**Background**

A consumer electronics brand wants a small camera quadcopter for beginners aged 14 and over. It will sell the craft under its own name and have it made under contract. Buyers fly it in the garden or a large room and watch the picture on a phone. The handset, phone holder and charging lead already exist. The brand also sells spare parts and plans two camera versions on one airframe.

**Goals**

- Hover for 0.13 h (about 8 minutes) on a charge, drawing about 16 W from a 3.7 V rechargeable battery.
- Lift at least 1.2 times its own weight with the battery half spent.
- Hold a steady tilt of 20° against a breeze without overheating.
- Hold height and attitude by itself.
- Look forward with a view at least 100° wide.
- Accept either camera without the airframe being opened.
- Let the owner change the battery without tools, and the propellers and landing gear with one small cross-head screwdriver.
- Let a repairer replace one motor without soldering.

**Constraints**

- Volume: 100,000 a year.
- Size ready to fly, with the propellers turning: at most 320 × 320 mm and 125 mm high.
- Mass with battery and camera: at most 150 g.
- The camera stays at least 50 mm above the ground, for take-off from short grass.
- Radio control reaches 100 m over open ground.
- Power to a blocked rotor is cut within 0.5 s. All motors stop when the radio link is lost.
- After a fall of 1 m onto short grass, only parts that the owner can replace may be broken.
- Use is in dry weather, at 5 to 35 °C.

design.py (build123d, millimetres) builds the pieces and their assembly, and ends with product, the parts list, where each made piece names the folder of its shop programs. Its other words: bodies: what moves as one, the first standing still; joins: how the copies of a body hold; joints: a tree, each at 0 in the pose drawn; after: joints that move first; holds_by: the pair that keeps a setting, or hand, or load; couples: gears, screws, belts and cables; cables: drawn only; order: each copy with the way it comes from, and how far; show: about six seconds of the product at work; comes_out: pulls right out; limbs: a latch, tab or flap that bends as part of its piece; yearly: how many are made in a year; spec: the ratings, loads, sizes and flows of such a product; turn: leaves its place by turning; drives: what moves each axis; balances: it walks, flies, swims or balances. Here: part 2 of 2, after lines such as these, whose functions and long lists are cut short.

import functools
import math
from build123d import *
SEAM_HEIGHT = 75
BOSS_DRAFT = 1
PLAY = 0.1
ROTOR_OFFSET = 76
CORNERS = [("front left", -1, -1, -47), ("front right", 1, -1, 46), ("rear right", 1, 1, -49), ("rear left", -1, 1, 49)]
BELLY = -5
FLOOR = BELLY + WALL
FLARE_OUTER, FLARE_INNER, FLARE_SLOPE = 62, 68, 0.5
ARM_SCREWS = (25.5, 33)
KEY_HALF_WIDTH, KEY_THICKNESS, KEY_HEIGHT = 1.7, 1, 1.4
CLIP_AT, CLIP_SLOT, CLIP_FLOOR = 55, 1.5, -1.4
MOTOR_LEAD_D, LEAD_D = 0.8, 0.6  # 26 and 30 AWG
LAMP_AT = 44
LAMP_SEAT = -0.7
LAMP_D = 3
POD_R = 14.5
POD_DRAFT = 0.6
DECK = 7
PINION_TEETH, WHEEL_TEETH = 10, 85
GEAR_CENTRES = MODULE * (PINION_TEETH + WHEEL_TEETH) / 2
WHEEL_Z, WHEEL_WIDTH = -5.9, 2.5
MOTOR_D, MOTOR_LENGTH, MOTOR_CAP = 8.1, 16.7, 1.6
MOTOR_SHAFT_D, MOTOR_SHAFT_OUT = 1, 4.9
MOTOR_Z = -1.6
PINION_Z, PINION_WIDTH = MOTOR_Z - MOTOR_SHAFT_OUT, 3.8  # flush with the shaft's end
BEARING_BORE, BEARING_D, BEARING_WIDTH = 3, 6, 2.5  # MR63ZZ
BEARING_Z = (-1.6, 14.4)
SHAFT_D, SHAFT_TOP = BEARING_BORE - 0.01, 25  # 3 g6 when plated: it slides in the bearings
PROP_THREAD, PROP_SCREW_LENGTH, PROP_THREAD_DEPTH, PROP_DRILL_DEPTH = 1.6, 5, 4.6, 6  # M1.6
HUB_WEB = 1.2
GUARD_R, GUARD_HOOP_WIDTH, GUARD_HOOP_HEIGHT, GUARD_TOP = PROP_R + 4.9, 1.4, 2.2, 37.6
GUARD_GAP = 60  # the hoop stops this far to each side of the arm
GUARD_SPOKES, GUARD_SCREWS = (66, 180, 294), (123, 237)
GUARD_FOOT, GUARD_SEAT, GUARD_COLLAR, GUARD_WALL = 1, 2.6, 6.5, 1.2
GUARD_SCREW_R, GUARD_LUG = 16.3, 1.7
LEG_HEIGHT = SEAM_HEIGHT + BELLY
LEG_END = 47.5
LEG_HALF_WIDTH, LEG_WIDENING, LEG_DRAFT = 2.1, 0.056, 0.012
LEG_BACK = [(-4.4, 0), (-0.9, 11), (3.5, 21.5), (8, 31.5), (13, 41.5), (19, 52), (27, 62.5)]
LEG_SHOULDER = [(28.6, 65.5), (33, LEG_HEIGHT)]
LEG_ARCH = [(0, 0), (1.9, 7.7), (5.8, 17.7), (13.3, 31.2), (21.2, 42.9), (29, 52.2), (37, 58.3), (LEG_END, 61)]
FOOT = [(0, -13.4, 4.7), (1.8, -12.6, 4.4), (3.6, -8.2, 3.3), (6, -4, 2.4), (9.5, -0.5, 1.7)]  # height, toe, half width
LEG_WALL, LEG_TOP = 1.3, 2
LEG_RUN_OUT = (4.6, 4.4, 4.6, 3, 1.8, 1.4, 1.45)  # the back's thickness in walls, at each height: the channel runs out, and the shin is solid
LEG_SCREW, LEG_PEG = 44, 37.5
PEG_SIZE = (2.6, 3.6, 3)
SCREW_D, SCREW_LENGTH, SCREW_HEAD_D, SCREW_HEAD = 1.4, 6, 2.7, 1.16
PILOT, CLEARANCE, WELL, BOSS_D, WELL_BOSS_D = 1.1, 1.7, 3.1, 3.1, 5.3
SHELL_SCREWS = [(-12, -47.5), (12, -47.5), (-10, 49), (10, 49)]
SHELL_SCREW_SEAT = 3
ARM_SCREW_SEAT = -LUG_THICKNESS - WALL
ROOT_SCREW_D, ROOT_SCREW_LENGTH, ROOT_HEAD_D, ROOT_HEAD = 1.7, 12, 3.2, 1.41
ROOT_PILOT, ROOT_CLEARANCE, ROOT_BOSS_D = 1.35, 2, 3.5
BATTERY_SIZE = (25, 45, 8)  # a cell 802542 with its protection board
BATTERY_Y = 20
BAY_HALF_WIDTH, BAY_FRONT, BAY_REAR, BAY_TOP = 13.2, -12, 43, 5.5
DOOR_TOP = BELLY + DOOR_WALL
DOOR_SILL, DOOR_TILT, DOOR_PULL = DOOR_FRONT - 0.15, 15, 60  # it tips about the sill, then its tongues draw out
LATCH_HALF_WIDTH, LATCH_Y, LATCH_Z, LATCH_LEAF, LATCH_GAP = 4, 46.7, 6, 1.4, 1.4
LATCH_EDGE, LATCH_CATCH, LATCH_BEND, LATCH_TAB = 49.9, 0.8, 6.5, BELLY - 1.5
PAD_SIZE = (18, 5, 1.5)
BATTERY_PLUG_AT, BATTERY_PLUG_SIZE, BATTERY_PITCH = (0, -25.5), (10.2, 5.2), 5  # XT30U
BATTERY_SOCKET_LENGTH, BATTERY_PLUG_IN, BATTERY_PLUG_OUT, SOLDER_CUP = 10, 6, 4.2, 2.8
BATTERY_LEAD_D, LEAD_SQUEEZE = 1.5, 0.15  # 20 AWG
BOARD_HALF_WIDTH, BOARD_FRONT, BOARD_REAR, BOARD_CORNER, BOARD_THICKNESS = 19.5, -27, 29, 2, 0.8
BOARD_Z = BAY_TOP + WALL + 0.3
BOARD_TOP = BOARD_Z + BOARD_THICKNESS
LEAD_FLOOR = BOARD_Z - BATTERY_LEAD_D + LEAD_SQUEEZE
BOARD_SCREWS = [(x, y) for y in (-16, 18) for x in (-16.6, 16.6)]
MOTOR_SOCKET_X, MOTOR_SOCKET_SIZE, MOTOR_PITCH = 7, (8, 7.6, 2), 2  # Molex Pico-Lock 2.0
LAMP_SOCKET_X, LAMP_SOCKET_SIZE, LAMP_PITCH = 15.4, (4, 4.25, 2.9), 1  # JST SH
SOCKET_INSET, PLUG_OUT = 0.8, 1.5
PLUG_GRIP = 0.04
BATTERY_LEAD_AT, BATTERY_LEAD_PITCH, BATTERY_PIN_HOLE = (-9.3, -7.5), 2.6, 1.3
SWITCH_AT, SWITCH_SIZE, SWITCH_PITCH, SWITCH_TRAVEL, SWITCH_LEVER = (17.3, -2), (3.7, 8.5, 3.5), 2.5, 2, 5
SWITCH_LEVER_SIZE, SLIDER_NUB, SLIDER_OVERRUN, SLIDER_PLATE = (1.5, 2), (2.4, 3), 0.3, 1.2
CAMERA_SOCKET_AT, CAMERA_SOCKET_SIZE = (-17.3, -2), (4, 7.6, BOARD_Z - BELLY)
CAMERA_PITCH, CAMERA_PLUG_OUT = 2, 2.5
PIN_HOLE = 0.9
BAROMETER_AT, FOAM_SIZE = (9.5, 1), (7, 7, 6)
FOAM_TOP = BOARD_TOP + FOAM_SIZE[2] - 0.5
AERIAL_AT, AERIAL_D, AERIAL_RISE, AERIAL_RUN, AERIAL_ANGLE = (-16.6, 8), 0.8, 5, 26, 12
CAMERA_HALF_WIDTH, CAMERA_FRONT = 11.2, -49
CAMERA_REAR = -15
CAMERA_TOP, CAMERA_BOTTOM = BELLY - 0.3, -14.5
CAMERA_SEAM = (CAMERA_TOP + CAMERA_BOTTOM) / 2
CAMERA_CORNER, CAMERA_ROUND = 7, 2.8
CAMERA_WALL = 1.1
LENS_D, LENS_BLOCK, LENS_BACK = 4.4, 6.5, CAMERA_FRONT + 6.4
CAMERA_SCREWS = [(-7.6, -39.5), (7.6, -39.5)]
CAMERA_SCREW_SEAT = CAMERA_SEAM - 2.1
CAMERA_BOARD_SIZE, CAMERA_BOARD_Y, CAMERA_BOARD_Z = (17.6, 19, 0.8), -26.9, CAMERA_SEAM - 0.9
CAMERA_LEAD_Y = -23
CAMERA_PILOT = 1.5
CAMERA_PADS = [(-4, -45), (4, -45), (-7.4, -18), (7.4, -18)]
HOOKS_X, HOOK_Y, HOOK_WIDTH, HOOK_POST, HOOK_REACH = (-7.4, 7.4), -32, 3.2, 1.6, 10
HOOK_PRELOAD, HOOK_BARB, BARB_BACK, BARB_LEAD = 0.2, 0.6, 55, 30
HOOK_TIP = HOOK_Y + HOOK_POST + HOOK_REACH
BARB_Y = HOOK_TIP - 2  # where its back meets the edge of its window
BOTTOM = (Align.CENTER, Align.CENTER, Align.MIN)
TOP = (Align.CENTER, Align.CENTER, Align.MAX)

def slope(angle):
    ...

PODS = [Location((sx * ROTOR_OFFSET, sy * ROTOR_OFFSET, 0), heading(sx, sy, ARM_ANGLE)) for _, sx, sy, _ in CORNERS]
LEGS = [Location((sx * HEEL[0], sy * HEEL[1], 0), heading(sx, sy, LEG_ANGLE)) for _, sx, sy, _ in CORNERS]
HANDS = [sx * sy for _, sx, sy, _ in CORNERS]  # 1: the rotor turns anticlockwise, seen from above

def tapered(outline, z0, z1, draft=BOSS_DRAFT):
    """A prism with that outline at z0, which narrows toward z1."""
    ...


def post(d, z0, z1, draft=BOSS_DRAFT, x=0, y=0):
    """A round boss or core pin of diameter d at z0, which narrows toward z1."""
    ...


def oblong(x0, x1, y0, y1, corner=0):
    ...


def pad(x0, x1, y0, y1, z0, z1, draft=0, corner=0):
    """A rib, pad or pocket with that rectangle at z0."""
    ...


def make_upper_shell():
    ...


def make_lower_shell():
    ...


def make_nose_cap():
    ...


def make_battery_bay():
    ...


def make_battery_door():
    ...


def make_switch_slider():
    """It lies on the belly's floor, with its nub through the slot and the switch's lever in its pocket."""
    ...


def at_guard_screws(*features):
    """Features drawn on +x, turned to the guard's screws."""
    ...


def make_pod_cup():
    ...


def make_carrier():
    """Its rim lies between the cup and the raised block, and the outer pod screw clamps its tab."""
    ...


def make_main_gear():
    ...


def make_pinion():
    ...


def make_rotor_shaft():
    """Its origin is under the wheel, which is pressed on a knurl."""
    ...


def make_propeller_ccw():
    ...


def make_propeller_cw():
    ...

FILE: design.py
@functools.cache
def make_guard():
    """A hoop round the outer side of the disc, on three spokes and a collar that slides up the pod's cup."""
    hoop_foot, root, tip, rib = GUARD_TOP - GUARD_HOOP_HEIGHT, POD_R + 0.5, GUARD_R + 0.6, GUARD_R - 1.2
    with BuildPart() as spoke:
        add(pad(root - 1, GUARD_R + 1, -0.65, 0.65, GUARD_FOOT, GUARD_TOP, 0.4))
        with BuildSketch(Plane.XZ):
            Polygon((root, GUARD_FOOT), (tip, GUARD_TOP - 6.3), (tip, GUARD_TOP - 1), (rib, GUARD_TOP - 1), (rib, GUARD_TOP - 4.6), (root, GUARD_COLLAR), align=None)
        extrude(amount=2, both=True, mode=Mode.INTERSECT)
    with BuildPart() as guard:
        add(post(2 * GUARD_R, hoop_foot, GUARD_TOP, POD_DRAFT))
        add(post(2 * (GUARD_R - GUARD_HOOP_WIDTH), GUARD_TOP, hoop_foot, POD_DRAFT), mode=Mode.SUBTRACT)
        add(post(2 * (POD_R + PLAY + GUARD_WALL), GUARD_FOOT, GUARD_COLLAR, POD_DRAFT))
        with BuildSketch():  # open toward the arm
            reach = 2 * GUARD_R
            Polygon((0, 0), (reach, -reach * slope(GUARD_GAP)), (reach, reach * slope(GUARD_GAP)), align=None)
        extrude(amount=GUARD_TOP + 1, both=True, mode=Mode.SUBTRACT)
        add([spoke.part.moved(Location((0, 0, 0), angle)) for angle in GUARD_SPOKES])
        add(at_guard_screws(pad(root, GUARD_SCREW_R + GUARD_LUG, -GUARD_LUG, GUARD_LUG, GUARD_FOOT, GUARD_SEAT, BOSS_DRAFT)))
        add(post(2 * (POD_R + PLAY), GUARD_COLLAR, GUARD_FOOT, POD_DRAFT), mode=Mode.SUBTRACT)
        add(at_guard_screws(pad(POD_R - 1, GUARD_SCREW_R + 3, -GUARD_LUG - 0.3, GUARD_LUG + 0.3, GUARD_COLLAR + 1, GUARD_SEAT, BOSS_DRAFT),
                            post(CLEARANCE, GUARD_FOOT, GUARD_SEAT, 0, GUARD_SCREW_R)), mode=Mode.SUBTRACT)  # notches for the cup's lugs, and the screws' holes
    return guard.part


# ---------------------------------------------------------------- leg

def leg_section(x, z, inset, run_out):
    """A level section: a narrow back at x, two bevels and two flanks that run on past the arch."""
    half = lambda t: LEG_HALF_WIDTH + LEG_WIDENING * t - LEG_DRAFT * z - inset
    back = x + inset * run_out
    bevel, ridge, end = back + 1.2 + z / 36 - 0.4 * inset, 0.5 * half(x), LEG_END + 3
    side = [(back, ridge), (bevel, half(bevel)), (end, half(end))]
    with BuildSketch(Plane.XY.offset(z)) as section:
        Polygon(*side, *[(t, -y) for t, y in reversed(side)], align=None)
    return section.sketch


def leg_skin(inset):
    with BuildPart() as skin:
        loft([leg_section(x, z, inset, run_out) for (x, z), run_out in zip(LEG_BACK, LEG_RUN_OUT)])
        loft([leg_section(x, z, inset, LEG_RUN_OUT[-1]) for x, z in (LEG_BACK[-1], *LEG_SHOULDER)], ruled=True)
        if inset:
            split(bisect_by=Plane.XY.offset(LEG_HEIGHT - inset * LEG_TOP / LEG_WALL), keep=Keep.BOTTOM)
            split(bisect_by=Plane.YZ.offset(LEG_END - inset - 0.2), keep=Keep.BOTTOM)
    return skin.part


def leg_arch(reach=10):
    """All that lies under the leg's bow."""
    with BuildPart() as arch:
        with BuildSketch(Plane.XZ):
            with BuildLine():
                bow = Spline(*LEG_ARCH)
                Polyline(bow @ 1, (LEG_END + reach, LEG_ARCH[-1][1]), (LEG_END + reach, -2), (-0.5, -2), bow @ 0)
            make_face()
        extrude(amount=reach, both=True)
    return arch.part


def sole_pocket():
    """Cores out the foot."""
    with BuildPart() as pocket:
        add([pad(-9, 4, -3.1, 3.1, -0.5, 1.7, 20, 2), pad(-6.2, 4, -1.9, 1.9, 1.7, 3.8, 20, 1.2)])
    return pocket.part


@functools.cache
def make_leg():
    with BuildPart() as foot:
        for z, toe, half in FOOT:
            with BuildSketch(Plane.XY.offset(z)):
                with BuildLine():
                    nose = Spline((toe * 0.4 + 0.8, half), (toe * 0.85 + 0.1, half * 0.65), (toe, 0), (toe * 0.85 + 0.1, -half * 0.65), (toe * 0.4 + 0.8, -half), tangents=((-1, 0), (1, 0)))
                    Polyline(nose @ 1, (4, -half), (4, half), nose @ 0)
                make_face()
        loft()
    with BuildPart() as leg:
        add([leg_skin(0), foot.part])
        split(bisect_by=Plane((LEG_END, 0, LEG_ARCH[-1][1]), z_dir=(1, 0, slope(BOSS_DRAFT))), keep=Keep.BOTTOM)
        add([leg_arch(), leg_skin(LEG_WALL), sole_pocket()], mode=Mode.SUBTRACT)  # a channel, open toward the body
        add(pad(LEG_PEG - PEG_SIZE[0] / 2, LEG_PEG + PEG_SIZE[0] / 2, -PEG_SIZE[1] / 2, PEG_SIZE[1] / 2, LEG_HEIGHT, LEG_HEIGHT + PEG_SIZE[2]))
        chamfer(leg.edges().group_by(Axis.Z)[-1], 0.4)
        add(post(ROOT_CLEARANCE, LEG_HEIGHT - LEG_TOP, LEG_HEIGHT, 0, LEG_SCREW), mode=Mode.SUBTRACT)
    return leg.part


# ---------------------------------------------------------------- camera

def camera_plan(inset):
    with BuildSketch() as plan:
        add(oblong(inset - CAMERA_HALF_WIDTH, CAMERA_HALF_WIDTH - inset, CAMERA_FRONT + inset, CAMERA_REAR - inset))
        fillet(plan.vertices().group_by(Axis.Y)[0], CAMERA_CORNER - inset)
        fillet(plan.vertices().group_by(Axis.Y)[-1], 3.5 - inset)
    return plan.sketch


def camera_skin(inset, way):
    """The half above (1) or below (-1) the housing's seam."""
    with BuildPart() as skin:
        add(tapered(camera_plan(inset), CAMERA_SEAM - way * inset, (CAMERA_TOP if way > 0 else CAMERA_BOTTOM) - way * inset, 2))
        fillet(skin.edges().group_by(Axis.Z)[-1 if way > 0 else 0], (1.4 if way > 0 else CAMERA_ROUND) - inset)
    return skin.part


def camera_ports():
    """The hole for the lens, which the seam cuts in half, and the notch in which the halves grip the leads."""
    with BuildPart() as ports:
        with Locations(Location((0, CAMERA_FRONT, CAMERA_SEAM), (90, 0, 0))):
            Cylinder(LENS_D / 2 + PLAY, 7)
        add(pad(-CAMERA_HALF_WIDTH - 1, -CAMERA_HALF_WIDTH + 2, CAMERA_LEAD_Y - 1.2, CAMERA_LEAD_Y + 1.2, CAMERA_SEAM, CAMERA_SEAM + LEAD_D))
    return ports.part.solids()


def camera_seats(way, board_face):
    """Ribs round the lens block and pads at the board's sides."""
    wall, lens = (CAMERA_TOP if way > 0 else CAMERA_BOTTOM) - way * CAMERA_WALL / 2, LENS_BLOCK / 2 + PLAY
    with BuildPart() as seats:
        add(pad(-lens - CAMERA_WALL, lens + CAMERA_WALL, CAMERA_FRONT, LENS_BACK + PLAY + CAMERA_WALL, wall, CAMERA_SEAM + way * 1.2))
        add(pad(-lens, lens, LENS_BACK - 3.5, LENS_BACK + PLAY, CAMERA_SEAM, CAMERA_SEAM + way * lens), mode=Mode.SUBTRACT)
        for side in (-1, 1):
            for y in (CAMERA_BOARD_Y - 7, CAMERA_BOARD_Y + 8):
                add(pad(side * 7, side * (CAMERA_HALF_WIDTH - 0.7), y - 0.6, y + 0.6, wall, board_face, 0.6))
        add(camera_skin(CAMERA_WALL / 2, way), mode=Mode.INTERSECT)
    return seats.part


def camera_pilots():
    """Four ribs stand round the board and reach over the seam, where they locate the top half."""
    width, length, _ = CAMERA_BOARD_SIZE
    foot, top = CAMERA_BOTTOM + CAMERA_WALL / 2, CAMERA_SEAM + CAMERA_PILOT
    with BuildPart() as room:
        add(camera_skin(CAMERA_WALL / 2, -1))
        split(bisect_by=Plane.XY.offset(CAMERA_SEAM), keep=Keep.BOTTOM)
        add(tapered(camera_plan(CAMERA_WALL + PLAY / 2), CAMERA_SEAM, top, 4))
    with BuildPart() as ribs:
        for side in (-1, 1):
            add(pad(side * (width / 2 + PLAY), side * CAMERA_HALF_WIDTH, CAMERA_BOARD_Y - 0.6, CAMERA_BOARD_Y + 0.6, foot, top, 0.6))
            add(pad(side * 4.6, side * 5.8, CAMERA_BOARD_Y + length / 2 + PLAY, CAMERA_REAR, foot, top, 0.6))
        add(room.part, mode=Mode.INTERSECT)
    return ribs.part


def hook_windows():
    """The openings through which the hooks' undersides are formed."""
    return [pad(x - HOOK_WIDTH / 2 - 0.4, x + HOOK_WIDTH / 2 + 0.4, HOOK_Y + HOOK_POST, HOOK_Y + HOOK_POST + HOOK_REACH + 0.4, CAMERA_TOP - CAMERA_WALL - 0.5, CAMERA_TOP) for x in HOOKS_X]


def hook_outline():
    """A leaf whose heel presses on the belly's floor, and whose barb drops into a window there."""
    root, under, heel, barb = HOOK_Y + HOOK_POST, FLOOR + PLAY, FLOOR - HOOK_PRELOAD, FLOOR - HOOK_PRELOAD - HOOK_BARB
    crest = BARB_Y + HOOK_BARB / slope(BARB_BACK)
    return [(HOOK_Y, CAMERA_TOP), (root, CAMERA_TOP), (root, under), (BARB_Y - 2, under), (BARB_Y - 0.8, heel), (BARB_Y, heel), (crest, barb),
            (HOOK_TIP, barb + (HOOK_TIP - crest) * slope(BARB_LEAD)), (HOOK_TIP, under + 0.8), (HOOK_Y + 0.5, under + 1.3), (HOOK_Y, under + 0.8)]


@functools.cache
def make_camera_top():
    with BuildPart() as top:
        add(camera_skin(0, 1))
        add(camera_skin(CAMERA_WALL, 1), mode=Mode.SUBTRACT)
        add(camera_seats(1, CAMERA_BOARD_Z + CAMERA_BOARD_SIZE[2] + PLAY))
        add([post(BOSS_D + 0.1, CAMERA_TOP - CAMERA_WALL / 2, CAMERA_SEAM, BOSS_DRAFT, x, y) for x, y in CAMERA_SCREWS])
        add([post(2.4, CAMERA_TOP, BELLY, 20, x, y) for x, y in CAMERA_PADS])  # the hooks draw them against the belly
        add([*camera_ports(), *hook_windows(), *[post(PILOT, CAMERA_SEAM, CAMERA_TOP, 0, x, y) for x, y in CAMERA_SCREWS]], mode=Mode.SUBTRACT)
        with BuildSketch(*[Plane.YZ.offset(x) for x in HOOKS_X]):
            Polygon(*hook_outline(), align=None)
        extrude(amount=HOOK_WIDTH / 2, both=True)
    return top.part


def camera_wells():
    return [post(WELL, CAMERA_BOTTOM - 1, CAMERA_SCREW_SEAT, 0.6, x, y) for x, y in CAMERA_SCREWS]


@functools.cache
def make_camera_bottom():
    with BuildPart() as bosses:
        add([post(WELL_BOSS_D, CAMERA_BOTTOM, CAMERA_SEAM, BOSS_DRAFT, x, y) for x, y in CAMERA_SCREWS])
        add(camera_skin(CAMERA_WALL / 2, -1), mode=Mode.INTERSECT)
    with BuildPart() as bottom:
        add(camera_skin(0, -1))
        add(camera_skin(CAMERA_WALL, -1), mode=Mode.SUBTRACT)
        add([camera_seats(-1, CAMERA_BOARD_Z), bosses.part, camera_pilots()])
        add([*camera_ports(), *camera_wells(), *[post(CLEARANCE, CAMERA_BOTTOM, CAMERA_SEAM, 0, x, y) for x, y in CAMERA_SCREWS]], mode=Mode.SUBTRACT)
        with BuildSketch(Plane.XY.offset(CAMERA_BOTTOM)):  # cooling slots
            with Locations((0, CAMERA_BOARD_Y)), GridLocations(3.5, 0, 3, 1):
                SlotOverall(11, 1.3, rotation=90)
        extrude(amount=CAMERA_WALL, mode=Mode.SUBTRACT)
    return bottom.part


# ---------------------------------------------------------------- flight board

BATTERY_PINS = [(BATTERY_LEAD_AT[0] + side * BATTERY_LEAD_PITCH / 2, BATTERY_LEAD_AT[1]) for side in (-1, 1)]
SWITCH_PINS = [(SWITCH_AT[0], SWITCH_AT[1] + k * SWITCH_PITCH) for k in (-1, 0, 1)]
CAMERA_PINS = [(CAMERA_SOCKET_AT[0], CAMERA_SOCKET_AT[1] + k * CAMERA_PITCH) for k in (-1, 0, 1)]


@functools.cache
def make_flight_board():
    with BuildPart() as board:
        with BuildSketch():
            add(oblong(-BOARD_HALF_WIDTH, BOARD_HALF_WIDTH, BOARD_FRONT, BOARD_REAR, BOARD_CORNER))
            for d, spots in ((CLEARANCE, BOARD_SCREWS), (BATTERY_PIN_HOLE, BATTERY_PINS), (PIN_HOLE, [*SWITCH_PINS, *CAMERA_PINS, AERIAL_AT])):
                with Locations(*spots):
                    Circle(d / 2, mode=Mode.SUBTRACT)
        extrude(amount=BOARD_THICKNESS)
    return board.part


def foam_block(length, width, thickness):
    with BuildPart() as foam:
        with BuildSketch():
            RectangleRounded(length, width, 1)
        extrude(amount=thickness)
    return foam.part


def make_sensor_foam():
    """Keeps light and rotor wash off the barometer. It is stuck to the upper shell; its dry, open-cell face gives over the sensor, so no glue comes near the vent."""
    return foam_block(*FOAM_SIZE)


def make_battery_pad():
    """Holds the cell down on the door, and gives when it swells."""
    return foam_block(*PAD_SIZE)


# ---------------------------------------------------------------- bought parts

def make_motor_can():
    """Front face at z = 0, shaft down."""
    with BuildPart() as can:
        Cylinder(MOTOR_D / 2, MOTOR_LENGTH - MOTOR_CAP, align=BOTTOM)
        fillet(can.edges().group_by(Axis.Z)[0], 0.4)
        Cylinder(1.5, 0.4, align=TOP)
        add(post(MOTOR_SHAFT_D + 0.06, -0.4, MOTOR_LENGTH - 3, 0), mode=Mode.SUBTRACT)
    return can.part


def make_motor_cap():
    with BuildPart() as cap:
        add(post(MOTOR_D, MOTOR_LENGTH - MOTOR_CAP, MOTOR_LENGTH, 0))
        chamfer(cap.edges().group_by(Axis.Z)[-1], 0.3)
    return cap.part


def make_motor_shaft():
    with BuildPart() as shaft:
        add(post(MOTOR_SHAFT_D, -MOTOR_SHAFT_OUT, MOTOR_LENGTH - 3.1, 0))
        chamfer(shaft.edges().group_by(Axis.Z)[0], 0.1)
    return shaft.part


def make_bearing_inner_ring():
    with BuildPart() as ring:
        add([post(3.7, 0, BEARING_WIDTH, 0), post(4.2, 0.4, BEARING_WIDTH - 0.4, 0)])
        Hole(BEARING_BORE / 2)
    return ring.part


def make_bearing_outer_ring():
    """With its two shields, which run in the inner ring's steps."""
    with BuildPart() as ring:
        add(post(BEARING_D, 0, BEARING_WIDTH, 0))
        add([post(5.2, z0, z1, 0) for z0, z1 in ((0, 0.2), (0.3, BEARING_WIDTH - 0.3), (BEARING_WIDTH - 0.2, BEARING_WIDTH))], mode=Mode.SUBTRACT)
        Hole(1.95)
    return ring.part


def make_screw(d, length, head_d, head, point):
    """A cross-recessed pan head screw."""
    with BuildPart() as screw:
        with BuildSketch(Plane.XZ) as section:
            Polygon((0, -length), (max(d / 2 - point / 2, 0.15), -length), (d / 2, point - length), (d / 2, 0), (head_d / 2, 0), (head_d / 2, head), (0, head), align=None)
            fillet(section.vertices().group_by(Axis.X)[-1].sort_by(Axis.Y)[-1], head / 2)
        revolve(axis=Axis.Z)
        with BuildSketch(Plane.XY.offset(head)):
            Rectangle(head_d * 0.55, 0.35)
            Rectangle(0.35, head_d * 0.55)
        extrude(amount=-head * 0.6, mode=Mode.SUBTRACT)
    return screw.part


def make_lamp():
    with BuildPart() as lamp:
        Cylinder(LAMP_D / 2, 5.15, align=BOTTOM)
        fillet(lamp.edges().group_by(Axis.Z)[-1], 1.4)
        Cylinder(1.9, 1, align=BOTTOM)
        with GridLocations(2.5, 0, 2, 1):
            Box(0.5, 0.5, 4, align=TOP)
    return lamp.part


def make_battery():
    width, length, thick = BATTERY_SIZE
    with BuildPart() as cell:
        Box(width, length, thick, align=BOTTOM)
        fillet(cell.edges().filter_by(Axis.Y), 1.8)
        fillet(cell.faces().sort_by(Axis.Y)[-1].edges(), 0.8)
    return cell.part


def make_side_socket(size, pitch):
    """A keyed housing of two poles that lies on z = 0, with its mouth at y = 0, facing -y."""
    width, length, height = size
    with BuildPart() as socket:
        add(pad(-width / 2, width / 2, 0, length, 0, height))
        add([pad(-width * 3 / 8, width * 3 / 8, 0, length - 1.5, height / 8, height * 0.8), pad(-width / 8, width / 8, 0, length - 1.5, height * 0.8, height)], mode=Mode.SUBTRACT)
        with Locations((0, length, 0)), GridLocations(pitch, 0, 2, 1):
            Box(0.4, 0.4, 0.2, align=(Align.CENTER, Align.MIN, Align.MIN))
    return socket.part


def make_side_plug(size):
    width, length, height = size
    half, key = (width * 3 / 4 + PLUG_GRIP) / 2, width / 8 - PLAY
    with BuildPart() as plug:
        add([pad(-half, half, -PLUG_OUT, length - 1.5, height / 8, height * 0.8), pad(-key, key, -PLUG_OUT, length - 2.5, height * 0.8, height - 0.1)])
        add(pad(-half - 0.5, half + 0.5, -PLUG_OUT, 0.8 - PLUG_OUT, height / 8, height - 0.1))  # grip
    return plug.part


def battery_housing(inset, y0, y1):
    """A length of the XT30's section, which two bevels on the side of the minus pole (+x) key; it lies on z = 0."""
    width, height = BATTERY_PLUG_SIZE
    with BuildPart() as housing:
        add(pad(inset - width / 2, width / 2 - inset, y0, y1, inset, height - inset))
        chamfer(housing.edges().filter_by(Axis.Y).group_by(Axis.X)[-1], 1.5 - 0.6 * inset)
    return housing.part


def solder_cups(y):
    with BuildPart() as cups:
        with Locations(*[Location((side * BATTERY_PITCH / 2, y, BATTERY_PLUG_SIZE[1] / 2), (90, 0, 0)) for side in (-1, 1)]):
            Cylinder(1.4, SOLDER_CUP)  # in their sleeves
    return cups.part


def make_battery_socket():
    """Its mouth is at y = 0, facing +y."""
    with BuildPart() as socket:
        add([battery_housing(0, -BATTERY_SOCKET_LENGTH, 0), solder_cups(-BATTERY_SOCKET_LENGTH - SOLDER_CUP / 2)])
        add(battery_housing(0.6, -BATTERY_PLUG_IN, 0), mode=Mode.SUBTRACT)
    return socket.part


def make_battery_plug():
    with BuildPart() as plug:
        add([battery_housing(0.6 - PLUG_GRIP / 2, -BATTERY_PLUG_IN, 0), battery_housing(0, 0, BATTERY_PLUG_OUT), solder_cups(BATTERY_PLUG_OUT + SOLDER_CUP / 2)])
    return plug.part


def make_camera_socket():
    """It hangs under z = 0."""
    width, length, height = CAMERA_SOCKET_SIZE
    with BuildPart() as socket:
        Box(width, length, height, align=TOP)
        add([pad(0.7 - width / 2, width / 2 - 0.7, 0.7 - length / 2, length / 2 - 0.7, -height, 4 - height), pad(0, width / 2, -0.7, 0.7, -height, 4 - height)], mode=Mode.SUBTRACT)
        with GridLocations(0, CAMERA_PITCH, 1, 3):
            Cylinder(0.35, 2, align=BOTTOM)
    return socket.part


def make_camera_plug():
    width, length, height = CAMERA_SOCKET_SIZE
    length += PLUG_GRIP
    with BuildPart() as plug:
        add([pad(0.7 - width / 2, width / 2 - 0.7, 0.7 - length / 2, length / 2 - 0.7, -height - CAMERA_PLUG_OUT, 4 - height), pad(0, width / 2 - 0.2, -0.6, 0.6, -height - CAMERA_PLUG_OUT, 3 - height)])
    return plug.part


def make_switch_body():
    """It hangs under z = 0 and slides along y."""
    with BuildPart() as body:
        Box(*SWITCH_SIZE, align=TOP)
        with Locations((0, 0, -SWITCH_SIZE[2])):
            Box(1.7, 2 + SWITCH_TRAVEL + 0.1, 2, mode=Mode.SUBTRACT)
        with GridLocations(0, SWITCH_PITCH, 1, 3):
            Box(0.4, 0.6, 2, align=BOTTOM)
    return body.part


def make_switch_lever():
    with BuildPart() as lever:
        with Locations((0, -SWITCH_TRAVEL / 2, 0.95 - SWITCH_SIZE[2])):
            Box(*SWITCH_LEVER_SIZE, SWITCH_LEVER + 0.95, align=TOP)
    return lever.part


def make_aerial():
    """A quarter wave of wire at 2.4 GHz."""
    with BuildPart() as aerial:
        with BuildLine():
            FilletPolyline((0, 0, -BOARD_THICKNESS), (0, 0, AERIAL_RISE), (0, -AERIAL_RUN, AERIAL_RISE), radius=2)
        with BuildSketch(Plane.XY.offset(-BOARD_THICKNESS)):
            Circle(AERIAL_D / 2)
        sweep()
    return aerial.part


def make_camera_board():
    with BuildPart() as board:
        with BuildSketch():
            RectangleRounded(*CAMERA_BOARD_SIZE[:2], 2.4)
        extrude(amount=CAMERA_BOARD_SIZE[2])
        with Locations((1, 1.5, CAMERA_BOARD_SIZE[2])):
            Box(11, 11, 2, align=BOTTOM)  # shield over the Wi-Fi chip
        with Locations((0, -7.5, CAMERA_BOARD_SIZE[2])):
            Box(9, 3, 1.6, align=BOTTOM)  # ribbon socket
        with Locations((-6.6, CAMERA_LEAD_Y - CAMERA_BOARD_Y, CAMERA_BOARD_SIZE[2])):
            Box(2.4, 4, 1.8, align=BOTTOM)  # the lead's terminal
    return board.part


def make_lens_module():
    """It looks along +z from its back at z = 0."""
    front = LENS_BACK - CAMERA_FRONT
    with BuildPart() as module:
        Box(LENS_BLOCK, LENS_BLOCK, 3.4, align=BOTTOM)
        Cylinder(LENS_D / 2, front, align=BOTTOM)
        add(post(LENS_D - 1.2, front - 1, front, 0), mode=Mode.SUBTRACT)
    return module.part


def make_lens_glass():
    front = LENS_BACK - CAMERA_FRONT
    with BuildPart() as glass:
        add(post(LENS_D - 1.2, front - 1, front, 0))
        fillet(glass.edges().group_by(Axis.Z)[-1], 0.8)
    return glass.part


# ---------------------------------------------------------------- places

AIRFRAME = Location((0, 0, SEAM_HEIGHT))
DRIVES = [AIRFRAME * pod for pod in PODS]
ROTORS = [Location((sx * ROTOR_OFFSET, sy * ROTOR_OFFSET, SEAM_HEIGHT), angle) for _, sx, sy, angle in CORNERS]
MOTORS = [drive * Location((GEAR_CENTRES, 0, MOTOR_Z)) for drive in DRIVES]
MOTOR_SOCKETS, LAMP_SOCKETS = ([AIRFRAME * Location((sx * x, (BOARD_FRONT if sy < 0 else BOARD_REAR) - sy * SOCKET_INSET, BOARD_TOP), 0 if sy < 0 else 180) for _, sx, sy, _ in CORNERS]
                               for x in (MOTOR_SOCKET_X, LAMP_SOCKET_X))
BATTERY_PLUG = AIRFRAME * Location((*BATTERY_PLUG_AT, FLOOR))
CAMERA_SOCKET = AIRFRAME * Location((*CAMERA_SOCKET_AT, BOARD_Z))
SWITCH = AIRFRAME * Location((*SWITCH_AT, BOARD_Z))
LENS = AIRFRAME * Location((0, LENS_BACK, CAMERA_SEAM), (90, 0, 0))


def from_below(x, y, z):
    return Location((x, y, z), (180, 0, 0))


if __name__ == "__main__":
    screw, prop_screw = make_screw(SCREW_D, SCREW_LENGTH, SCREW_HEAD_D, SCREW_HEAD, 1.1), make_screw(PROP_THREAD, PROP_SCREW_LENGTH, 3.2, 1.3, 0.2)
    can, cap, motor_shaft = make_motor_can(), make_motor_cap(), make_motor_shaft()
    inner_ring, outer_ring = make_bearing_inner_ring(), make_bearing_outer_ring()
    lamp, root_screw = make_lamp(), make_screw(ROOT_SCREW_D, ROOT_SCREW_LENGTH, ROOT_HEAD_D, ROOT_HEAD, 1.35)
    motor_socket, motor_plug = make_side_socket(MOTOR_SOCKET_SIZE, MOTOR_PITCH), make_side_plug(MOTOR_SOCKET_SIZE)
    lamp_socket, lamp_plug = make_side_socket(LAMP_SOCKET_SIZE, LAMP_PITCH), make_side_plug(LAMP_SOCKET_SIZE)
    assembly = Compound(children=[
        AIRFRAME * make_lower_shell(),  # Lower shell-1
        AIRFRAME * make_upper_shell(),  # Upper shell-1
        AIRFRAME * make_nose_cap(),  # Nose cap-1
        AIRFRAME * make_battery_bay(),  # Battery bay-1
        AIRFRAME * make_battery_door(),  # Battery door-1
        *[leg * make_leg() for leg in LEGS],  # Leg
        *[drive * make_pod_cup() for drive in DRIVES],  # Pod cup
        *[drive * make_carrier() for drive in DRIVES],  # Carrier
        *[drive * Location((0, 0, z)) * outer_ring for drive in DRIVES for z in BEARING_Z],  # Bearing outer ring
        *[drive * Location((0, 0, z)) * inner_ring for drive in DRIVES for z in BEARING_Z],  # Bearing inner ring
        *[rotor * Location((0, 0, WHEEL_Z)) * make_rotor_shaft() for rotor in ROTORS],  # Rotor shaft
        *[drive * Location((0, 0, WHEEL_Z)) * make_main_gear() for drive in DRIVES],  # Main gear
        *[rotor * make_propeller_ccw() for rotor in ROTORS[0::2]],  # Propeller CCW
        *[rotor * make_propeller_cw() for rotor in ROTORS[1::2]],  # Propeller CW
        *[rotor * Location((0, 0, SHAFT_TOP + HUB_WEB)) * prop_screw for rotor in ROTORS],  # Propeller screw
        *[drive * make_guard() for drive in DRIVES],  # Guard
        *[drive * Location((0, 0, 0), angle) * from_below(GUARD_SCREW_R, 0, GUARD_FOOT) * screw for drive in DRIVES for angle in GUARD_SCREWS],  # Guard screw
        *[motor * can for motor in MOTORS[1::2]],  # Motor A can
        *[motor * cap for motor in MOTORS[1::2]],  # Motor A end cap
        *[motor * motor_shaft for motor in MOTORS[1::2]],  # Motor A shaft
        *[motor * can for motor in MOTORS[0::2]],  # Motor B can
        *[motor * cap for motor in MOTORS[0::2]],  # Motor B end cap
        *[motor * motor_shaft for motor in MOTORS[0::2]],  # Motor B shaft
        *[drive * Location((GEAR_CENTRES, 0, PINION_Z), 180 / PINION_TEETH) * make_pinion() for drive in DRIVES],  # Pinion
        *[drive * Location((LAMP_AT, 0, LAMP_SEAT + 1), (180, 0, 90)) * lamp for drive in DRIVES],  # Lamp
        AIRFRAME * Location((0, 0, BOARD_Z)) * make_flight_board(),  # Flight board-1
        AIRFRAME * Location((*BAROMETER_AT, FOAM_TOP - FOAM_SIZE[2])) * make_sensor_foam(),  # Sensor foam-1
        AIRFRAME * Location((*AERIAL_AT, BOARD_TOP), AERIAL_ANGLE) * make_aerial(),  # Aerial-1
        *[place * motor_socket for place in MOTOR_SOCKETS],  # Motor socket
        *[place * motor_plug for place in MOTOR_SOCKETS],  # Motor plug
        *[place * lamp_socket for place in LAMP_SOCKETS],  # Lamp socket
        *[place * lamp_plug for place in LAMP_SOCKETS],  # Lamp plug
        SWITCH * make_switch_body(),  # Power switch body-1
        SWITCH * make_switch_lever(),  # Power switch lever-1
        AIRFRAME * Location((SWITCH_AT[0], SWITCH_AT[1] - SWITCH_TRAVEL / 2, 0)) * make_switch_slider(),  # Switch slider-1
        BATTERY_PLUG * make_battery_socket(),  # Battery socket-1
        BATTERY_PLUG * make_battery_plug(),  # Battery plug-1
        AIRFRAME * Location((0, BATTERY_Y, DOOR_TOP)) * make_battery(),  # Battery-1
        AIRFRAME * Location((0, BATTERY_Y, BAY_TOP - PAD_SIZE[2])) * make_battery_pad(),  # Battery pad-1
        CAMERA_SOCKET * make_camera_socket(),  # Camera socket-1
        CAMERA_SOCKET * make_camera_plug(),  # Camera plug-1
        AIRFRAME * make_camera_top(),  # Camera top-1
        AIRFRAME * make_camera_bottom(),  # Camera bottom-1
        AIRFRAME * Location((0, CAMERA_BOARD_Y, CAMERA_BOARD_Z)) * make_camera_board(),  # Camera board-1
        LENS * make_lens_module(),  # Lens module-1
        LENS * make_lens_glass(),  # Lens glass-1
        *[drive * from_below(x, 0, ARM_SCREW_SEAT) * screw for drive in DRIVES for x in ARM_SCREWS],  # Pod screw
        *[AIRFRAME * from_below(x, y, SHELL_SCREW_SEAT) * screw for x, y in SHELL_SCREWS],  # Shell screw
        *[AIRFRAME * Location((x, y, BOARD_TOP)) * screw for x, y in BOARD_SCREWS],  # Board screw
        *[leg * from_below(LEG_SCREW, 0, LEG_HEIGHT - LEG_TOP) * root_screw for leg in LEGS],  # Leg screw
        *[AIRFRAME * from_below(x, y, CAMERA_SCREW_SEAT) * screw for x, y in CAMERA_SCREWS],  # Camera screw
    ])


def spot(place, x=0, y=0, z=0):
    return [round(v, 3) for v in (place * Location((x, y, z))).position]


def way(place, x, y, z):
    return [round(b - a, 3) for a, b in zip(spot(place), spot(place, x, y, z))]


def wire(d, colour, *stations, sleeve="pvc"):
    """A lead through stations of a place, a point and a direction."""
    return {"d": d, "finish": f"{colour} {sleeve}", "through": [["airframe", spot(place, *point), way(place, *direction)] for place, point, direction in stations]}


def arm_wires(k):
    """The motor's leads and the lamp's lie in the lower arm, through its clip and past the root boss, and end in a plug each."""
    (_, sx, sy, _), drive, outer, inboard, down = CORNERS[k], DRIVES[k], -HANDS[k], (1, 0, 0), (0, 0, -1)
    cap, beside, lane = MOTOR_Z + MOTOR_LENGTH, GEAR_CENTRES + MOTOR_D / 2 + 0.9, KEY_HALF_WIDTH + MOTOR_LEAD_D / 2 + 0.2
    for side, motor_colour, lamp_colour in zip((1, -1), ("black", "white") if HANDS[k] > 0 else ("blue", "red"), ("red", "black")):
        far = side * outer
        yield wire(MOTOR_LEAD_D, motor_colour, (drive, (beside - 4, side * 0.5, cap), (0, 0, 1)), (drive, (beside - 2, side * 0.5, cap + 1.9), inboard),
                   (drive, (beside, side * 0.5, cap), down), (drive, (beside, side * 0.7, 5.6), down), (drive, (ARM_SCREWS[0] - 2.4, side * lane, 1.4), (1, 0, -0.3)),
                   (drive, (ARM_SCREWS[1], side * lane, 0.5), inboard), (drive, (LAMP_AT + 1, side * lane, 0.8), inboard),
                   (drive, (CLIP_AT, side * CLIP_SLOT / 4, CLIP_FLOOR + LEAD_D + MOTOR_LEAD_D / 2), inboard), (drive, (FLARE_INNER, outer * (3.9 + far * 0.45), 3.8), (1, outer * 0.3, 0.6)),
                   (AIRFRAME, (sx * 14, sy * (37.5 + far * 0.5), BOARD_TOP + 0.3), (-sx, -sy * 0.1, 0.2)),
                   (MOTOR_SOCKETS[k], (-side * MOTOR_PITCH / 2, -PLUG_OUT, MOTOR_SOCKET_SIZE[2] / 2), (0, 1, 0)))
        yield wire(LEAD_D, lamp_colour, (drive, (LAMP_AT + 0.25, side * 1.25, 3), inboard), (drive, (CLIP_AT, side * LEAD_D / 2, CLIP_FLOOR + LEAD_D / 2), inboard),
                   (drive, (FLARE_INNER, outer * (2.3 + far * 0.35), 3.4), (1, outer * 0.3, 0.7)),
                   (LAMP_SOCKETS[k], (-side * LAMP_PITCH / 2, -PLUG_OUT, LAMP_SOCKET_SIZE[2] / 2), (0, 1, 0)))


def battery_wires():
    """Plug and socket both hang on leads. The cell draws the pair out through the door, where each half is held in one hand; they are stowed in the nose again ahead of it."""
    front, pole_z, clamped = BATTERY_Y - BATTERY_SIZE[1] / 2, BATTERY_PLUG_SIZE[1] / 2, (BOARD_Z + LEAD_FLOOR) / 2
    cup = BATTERY_PLUG_AT[1] - BATTERY_SOCKET_LENGTH - SOLDER_CUP
    for side, colour, (x, y) in zip((-1, 1), ("red", "black"), BATTERY_PINS):
        pole = side * BATTERY_PITCH / 2
        lead = wire(BATTERY_LEAD_D, colour, (AIRFRAME, (pole, front, DOOR_TOP + 2), (0, -1, 0)), (AIRFRAME, (pole + 2, BAY_FRONT + 2, 1.5), (0, -1, 0)),
                    (BATTERY_PLUG, (pole, BATTERY_PLUG_OUT + SOLDER_CUP, pole_z), (0, -1, 0)), sleeve="silicone")
        lead["through"][0][0] = "battery"
        yield lead
        yield wire(BATTERY_LEAD_D, colour, (AIRFRAME, (x, y, clamped), (0, -1, 0)), (AIRFRAME, (x, BAY_FRONT - 2, clamped), (0, -1, 0)), (AIRFRAME, (x, cup, clamped - 0.5), (0, -1, 0)),
                   (AIRFRAME, ((x + pole) / 2, cup - 5.5, (clamped + FLOOR + pole_z) / 2), (pole - x, 0, FLOOR + pole_z - clamped)),
                   (BATTERY_PLUG, (pole, -BATTERY_SOCKET_LENGTH - SOLDER_CUP, pole_z), (0, 1, 0)), sleeve="silicone")


def camera_wires():
    x, y = CAMERA_SOCKET_AT
    for k, colour in ((-1, "red"), (0, "yellow"), (1, "black")):
        yield wire(LEAD_D, colour, (AIRFRAME, (-7.8, CAMERA_LEAD_Y - k * 0.8, CAMERA_SEAM + LEAD_D / 2), (-1, 0, 0)), (AIRFRAME, (-CAMERA_HALF_WIDTH - 1, CAMERA_LEAD_Y - k * 0.8, CAMERA_SEAM + LEAD_D / 2), (-1, 0, 0)),
                   (AIRFRAME, (x - k * 0.8, CAMERA_LEAD_Y + 7, CAMERA_SEAM - 1.5 - k * 0.7), (0, 1, -0.1)), (AIRFRAME, (x, y + k * CAMERA_PITCH, BELLY - CAMERA_PLUG_OUT), (0, 0, 1)))
    yield wire(0.2, "orange", (LENS, (0, 0, 0), (0, 0, -1)), (AIRFRAME, (0, CAMERA_BOARD_Y - 9, CAMERA_SEAM + 0.7), (0, 1, 0)))  # the lens module's ribbon


def motor(part, k):
    return f"Motor {'B' if HANDS[k] > 0 else 'A'} {part}-{k // 2 + 1}"


def propeller(k):
    return f"Propeller {'CCW' if HANDS[k] > 0 else 'CW'}-{k // 2 + 1}"


def copies(name, count=4):
    return [f"{name}-{k + 1}" for k in range(count)]


def pair(name, k):
    return [f"{name}-{2 * k + 1}", f"{name}-{2 * k + 2}"]


def put(names, side=(0, 0, 1), travel=40):
    return {"put": [names] if isinstance(names, str) else names, "from": list(side), "travel": travel}


def drive_steps(k):
    n, outer, inner = k + 1, pair("Bearing outer ring", k), pair("Bearing inner ring", k)
    return [{"group": f"shaft {n}", "steps": [{"put": [f"Rotor shaft-{n}"]}, put(f"Main gear-{n}")]},
            {"group": f"motor {n}", "steps": [{"put": [motor(part, k) for part in ("can", "end cap", "shaft")]}, put(f"Pinion-{n}", DOWN, 10)]},
            {"group": f"drive {n}", "steps": [{"put": [f"Carrier-{n}"]}, put([outer[0], inner[0]], DOWN, 10), put([outer[1], inner[1]], travel=10),
                                              put(f"@shaft {n}", DOWN), put(f"@motor {n}", travel=30)]}]


def moulded(folder, material="ABS", finish="#2b2b2f plastic"):
    return {"folder": folder, "material": material, "finish": finish}


def bought(name, material, finish, grams, **more):
    return {"bought": name, "material": material, "finish": finish, "grams": grams, **more}


def motor_pieces(letter, leads):
    name = f"coreless motor 8.1 x 16.7, shaft 1, 3.4 V, 53000 rpm, stall 4.8 mNm, {leads} leads of 26 AWG"
    return {f"Motor {letter} can": bought(name, "steel, nickel plated", "nickel", 3.8),
            f"Motor {letter} end cap": bought(name, "PA6", "#3f7fc4 plastic", 0.15),
            f"Motor {letter} shaft": bought(name, "stainless steel", "steel", 0.15)}


DOWN = (0, 0, -1)
DOOR_PIVOT, DOOR_WAY = spot(AIRFRAME, 0, DOOR_SILL, FLOOR), way(Rotation(-DOOR_TILT, 0, 0), 0, 1, 0)
RATIO = WHEEL_TEETH / PINION_TEETH
NAMES = [name for name, *_ in CORNERS]
TAPPING_SCREW = {"bought": f"TAPPING {SCREW_D}x{SCREW_LENGTH}"}
BEARING = "ball bearing MR63ZZ, 3 x 6 x 2.5, shielded and greased"
POWER_SWITCH = f"slide switch SPDT, 8.5 x 3.7, 2 mm travel, lever {SWITCH_LEVER}, 0.5 A"
LENS_MODULE = "camera lens module 0.3 MP, 110 degrees, on a ribbon"

product = {
    "name": "Camera quadcopter toy drone",
    "yearly": 100000,
    "balances": True,

    "pieces": {
        "Lower shell": moulded("lower_shell"),
        "Upper shell": moulded("upper_shell"),
        "Nose cap": moulded("nose_cap"),
        "Battery bay": moulded("battery_bay"),
        "Battery door": moulded("battery_door"),
        "Switch slider": moulded("switch_slider"),
        "Leg": moulded("leg", "PP"),
        "Pod cup": moulded("pod_cup"),
        "Guard": moulded("guard"),
        "Carrier": moulded("carrier", "PA6-GF30"),
        "Rotor shaft": {"folder": "rotor_shaft", "material": "cold-heading steel C10C", "finish": "nickel"},
        "Main gear": moulded("main_gear", "acetal (POM)", "#1e1e20 plastic"),
        "Pinion": moulded("pinion", "PA6", "white plastic"),
        "Propeller CCW": moulded("propeller_ccw", "PP", "#38383c plastic"),
        "Propeller CW": moulded("propeller_cw", "PP", "#38383c plastic"),
        "Camera top": moulded("camera_top"),
        "Camera bottom": moulded("camera_bottom"),
        "Flight board": {"folder": "flight_board", "material": "FR4", "finish": "green"},
        "Sensor foam": {"folder": "sensor_foam", "material": "foam", "finish": "black foam"},
        "Battery pad": {"folder": "battery_pad", "material": "foam", "finish": "black foam"},
        **motor_pieces("A", "red and blue"),
        **motor_pieces("B", "black and white"),
        "Bearing outer ring": bought(BEARING, "bearing steel 100Cr6", "steel", 0.18),
        "Bearing inner ring": bought(BEARING, "bearing steel 100Cr6", "steel", 0.09),
        "Lamp": {"bought": "LED 3", "finish": "clear"},
        "Aerial": bought("wire aerial 2.4 GHz, 31 mm", "copper wire in pvc", "grey plastic", 0.05),
        "Motor socket": bought("socket Molex Pico-Lock 2.0, 205338-0002, 2 poles, 6.5 A", "PA6", "black plastic", 0.15),
        "Motor plug": bought("plug Molex Pico-Lock 2.0, 205341-0202, 2 poles, 6.5 A", "PA6", "black plastic", 0.08),
        "Lamp socket": bought("socket JST SM02B-SRSS-TB, 2 poles, 1 A", "PA6", "white plastic", 0.06),
        "Lamp plug": bought("plug JST SHR-02V-S-B, 2 poles, 1 A", "PA6", "white plastic", 0.02),
        "Power switch body": bought(POWER_SWITCH, "zinc steel", "zinc steel", 0.24),
        "Power switch lever": bought(POWER_SWITCH, "acetal (POM)", "black plastic", 0.05),
        "Battery socket": bought("battery socket XT30U-M, keyed, 2 poles, 15 A, 30 A peak", "PA6", "yellow plastic", 0.8),
        "Battery plug": bought("battery plug XT30U-F, keyed, 2 poles, 15 A, 30 A peak", "PA6", "yellow plastic", 0.8),
        # The protection board reads the thermistor itself, so two poles do
        "Battery": bought("lithium polymer pouch cell 802542, 3.7 V, 0.7 Ah, 25C, with protection board and thermistor, 8 x 25 x 45 overall", "foil pouch, lithium polymer", "silver foil", 17),
        "Camera socket": bought("raised socket, keyed, 3 poles, 2 mm pitch, 1 A", "PA6", "black plastic", 0.4),
        "Camera plug": bought("plug, keyed, 3 poles, 2 mm pitch, 1 A", "PA6", "white plastic", 0.12),
        "Camera board": bought("Wi-Fi camera module 3.7 V 0.9 W, with printed aerial", "FR4", "green", 1.6),
        "Lens module": bought(LENS_MODULE, "PC", "black plastic", 0.35),
        "Lens glass": bought(LENS_MODULE, "glass", "#8a4a55 plastic", 0.02),
        # Bought with a thread-locking patch; the shaft's square takes the torque
        "Propeller screw": {"bought": f"ISO7045 M{PROP_THREAD}x{PROP_SCREW_LENGTH}", "finish": "blackened steel"},
        **{f"{name} screw": TAPPING_SCREW for name in ("Pod", "Guard", "Shell", "Board", "Camera")},
        "Leg screw": {"bought": f"TAPPING {ROOT_SCREW_D}x{ROOT_SCREW_LENGTH}"},
    },
    "bodies": {
        "airframe": ["Lower shell-1", "Upper shell-1"],
        **{f"{name} rotor": [propeller(k), *[f"{piece}-{k + 1}" for piece in ("Rotor shaft", "Main gear", "Propeller screw")], *pair("Bearing inner ring", k)] for k, name in enumerate(NAMES)},
        **{f"{name} armature": [motor("shaft", k), f"Pinion-{k + 1}"] for k, name in enumerate(NAMES)},
        "door": ["Battery door-1"],
        "battery": ["Battery-1"],
        "switch lever": ["Power switch lever-1", "Switch slider-1"],
    },
    "joins": [
        *[[f"Main gear-{k + 1}", f"Rotor shaft-{k + 1}", "press"] for k in range(4)],
        *[[f"Pinion-{k + 1}", motor("shaft", k), "press"] for k in range(4)],
        *[[motor("can", k), f"Carrier-{k + 1}", "press"] for k in range(4)],
        *[[ring, f"Carrier-{k + 1}", "press"] for k in range(4) for ring in pair("Bearing outer ring", k)],
        *[[name, "Lower shell-1", "glue"] for name in copies("Lamp")],
        *[[name, "Flight board-1", "solder"] for name in (*copies("Motor socket"), *copies("Lamp socket"), "Camera socket-1", "Power switch body-1", "Aerial-1")],
        # Plugs are pushed in by hand and held by their contacts, the motor plugs also by their locks
        *[[plug, plug.replace("plug", "socket"), "press"] for plug in (*copies("Motor plug"), *copies("Lamp plug"), "Battery plug-1", "Camera plug-1")],
        ["Battery socket-1", "Lower shell-1", "rests"],
        ["Sensor foam-1", "Upper shell-1", "glue"],
        ["Battery pad-1", "Battery bay-1", "glue"],
        ["Camera top-1", "Lower shell-1", "snap"],
    ],
    "joints": [
        *[{"name": f"{name} rotor", "type": "hinge", "on": "airframe", "moves": f"{name} rotor", "at": spot(DRIVES[k], z=DECK), "axis": [0, 0, 1]} for k, name in enumerate(NAMES)],
        *[{"name": f"{name} motor", "type": "hinge", "on": "airframe", "moves": f"{name} armature", "at": spot(MOTORS[k]), "axis": [0, 0, 1]} for k, name in enumerate(NAMES)],
        # A cover without a hinge: with its latch pressed it tips about the sill, and only then draws out
        {"name": "door", "type": "turn-slide", "on": "airframe", "moves": "door", "at": DOOR_PIVOT, "axis": DOOR_WAY, "about": [-1, 0, 0],
         "range": {"turn": [0, DOOR_TILT], "slide": [0, DOOR_PULL]}, "after": {"latch": LATCH_BEND, "door.turn": DOOR_TILT}, "comes_out": True, "holds_by": ["latch", "Lower shell-1"]},
        {"name": "battery", "type": "slide", "on": "airframe", "moves": "battery", "at": spot(AIRFRAME, 0, BATTERY_Y, 0), "axis": [0, 0, -1], "range": [0, 10],
         "after": {"latch": LATCH_BEND, "door.turn": DOOR_TILT, "door.slide": DOOR_PULL}, "comes_out": True, "holds_by": ["Battery pad-1", "Battery-1"]},
        {"name": "power switch", "type": "slide", "on": "airframe", "moves": "switch lever", "at": spot(SWITCH, z=-SWITCH_SIZE[2]), "axis": [0, 1, 0], "range": [0, SWITCH_TRAVEL]},
    ],
    "limbs": [{"name": "latch", "of": "Battery door-1", "box": [[-LATCH_HALF_WIDTH - 1, LATCH_Y, BELLY - 2], [LATCH_HALF_WIDTH + 1, LATCH_EDGE + 1, LATCH_Z]],
               "at": spot(AIRFRAME, 0, LATCH_Y + (LATCH_GAP + LATCH_LEAF) / 2, LATCH_Z), "axis": [-1, 0, 0], "range": [0, LATCH_BEND]}],
    "couples": [{"follows": f"{name} motor", "drive": f"{name} rotor", "ratio": -RATIO, "between": [f"Pinion-{k + 1}", f"Main gear-{k + 1}"]} for k, name in enumerate(NAMES)],
    # On 3.4 V a motor (0.4 ohm, 0.57 mN m/A) gives 0.8 mN m without overheating, at up to 44,000 rpm; the gears pass 85% of it: 5.8 mN m at the rotor.
    # At 140 g with leads and guards the blades ask 5.7 mN m at 3,940 rpm in hover, 98% of that. A steady tilt of 20 degrees asks 6.1, too much for these propellers.
    # Full throttle, for the seconds of a climb, is 4,850 rpm on a fresh cell and 4,400 on a half-spent one: 1.5 and 1.25 times the weight.
    # The peak is the first instant of a stall, before the current limit acts.
    "drives": [{"joint": f"{name} rotor", "by": [motor("can", k), motor("shaft", k)], "rated": 0.0058, "peak": 0.028, "speed": 5200 * 6, "brake": False} for k, name in enumerate(NAMES)],
    # VBAT, 3.7 V, 5.4 A in hover and 9.3 A in a full climb on a fresh cell: the cell (17.5 A), through its protection board, 20 AWG leads
    # and the XT30 (15 A, 30 A peak) to J1. Four motors that start at once are limited to 14 A. Their current doesn't pass the switch.
    # VSW, 3.7 V, 0.35 A: VBAT through the power switch (SW1) and a resettable fuse of 0.75 A (F1), which holds that on a hot board. It feeds the lamps, the camera and the regulator.
    # +3V0, 3 V, 30 mA: regulator U5, for controller U1, inertial sensor U2, barometer U3, receiver U4 and comparator U6, all on the flight board.
    # Motors, 1.5 A each in hover, 2.2 A at full throttle and 6.5 A stalled: low-side transistors Q1 to Q4 (60 A), plugs J2 to J5 (6.5 A) and 26 AWG leads.
    # The plus lead, red or white, is on pole 2 (VBAT); the minus lead, blue or black, is on pole 1 (the transistor).
    # Blocked rotor: each transistor stands on a shunt of 20 milliohm, and U6 pulls TRIP low when any motor passes 3.5 A. The controller then ends
    # that pulse, and after 0.2 s of trips stops all motors until the throttle is closed; a lead warms by 3 K in that time.
    # Lamps, 10 mA each: transistor Q5, through plugs of their own (J8 to J11) and 30 AWG leads. Camera, 0.25 A: J6 and its three leads; the lens has a ribbon.
    # Stop: the switch takes the controller's supply, and the gates' pull-downs cut all motors; so does a lost radio link. No brakes, no encoders.
    "cables": [*[lead for k in range(4) for lead in arm_wires(k)], *battery_wires(), *camera_wires()],
    "order": [
        {"put": ["Lower shell-1"]},
        put(copies("Lamp"), travel=15),
        put("Switch slider-1", travel=15),
        {"group": "bay", "steps": [{"put": ["Battery bay-1"]}, put("Battery pad-1", DOWN, 15)]},
        put("@bay", travel=20),
        {"group": "electronics", "steps": [
            {"put": ["Flight board-1"]}, put([*copies("Motor socket"), *copies("Lamp socket"), "Aerial-1"], travel=15),
            put(["Power switch body-1", "Power switch lever-1"], DOWN, 15), put("Camera socket-1", DOWN, 15)]},
        put("@electronics", travel=25),
        put(copies("Board screw"), travel=15),
        # Drives, leads and plugs all go into the lower half in its nest: nothing ties the upper shell to it
        put(copies("Pod cup"), DOWN, 20),
        *[step for k in range(4) for step in drive_steps(k)],
        *[put(f"@drive {k + 1}") for k in range(4)],
        put([*copies("Motor plug")[:2], *copies("Lamp plug")[:2]], (0, -1, 0), 15),
        put([*copies("Motor plug")[2:], *copies("Lamp plug")[2:]], (0, 1, 0), 12),
        put("Nose cap-1", travel=25),
        {"group": "top", "steps": [{"put": ["Upper shell-1"]}, put("Sensor foam-1", DOWN, 20)]},
        put("@top"),
        put([*copies("Shell screw"), *copies("Pod screw", 8)], DOWN, 25),
        put([propeller(k) for k in range(4)], travel=20),
        put(copies("Propeller screw"), travel=20),
        put(copies("Guard"), DOWN, 40),
        put(copies("Guard screw", 8), DOWN, 25),
        {"group": "camera", "steps": [
            {"put": ["Camera bottom-1"]}, put("Camera board-1", travel=10), put(["Lens module-1", "Lens glass-1"], travel=10),
            put("Camera top-1", travel=15), put(copies("Camera screw", 2), DOWN, 15)]},
        {"put": ["@camera"], "path": [[0, -HOOK_REACH - 0.3, 0], [0, 0, -15]]},
        put("Camera plug-1", DOWN, 15),
        put(copies("Leg"), DOWN, 15),
        put(copies("Leg screw"), DOWN, 75),
        {"group": "battery lead", "steps": [{"put": ["Battery socket-1"]}, put("Battery plug-1", (0, 1, 0), 10)]},
        {"put": ["@battery lead"], "path": [[0, 30, 0], [0, 0, -20]]},
        put("Battery-1", DOWN, 20),
        {**put("Battery door-1", DOOR_WAY, DOOR_PULL), "turn": {"at": DOOR_PIVOT, "axis": [-1, 0, 0], "angle": DOOR_TILT}},
    ],
    "show": [
        {"move": {"power switch": SWITCH_TRAVEL}, "seconds": 0.5},
        {"light": True, "seconds": 0.5},
        {"move": {f"{name} rotor": 360 * hand for name, hand in zip(NAMES, HANDS)}, "seconds": 1.5},
        {"move": {f"{name} rotor": 2880 * hand for name, hand in zip(NAMES, HANDS)}, "seconds": 3.5, "steady": True},
    ],
    "spec": {"grams": 140, "volts": 3.7, "watts": 16, "run_hours": 0.13},
}
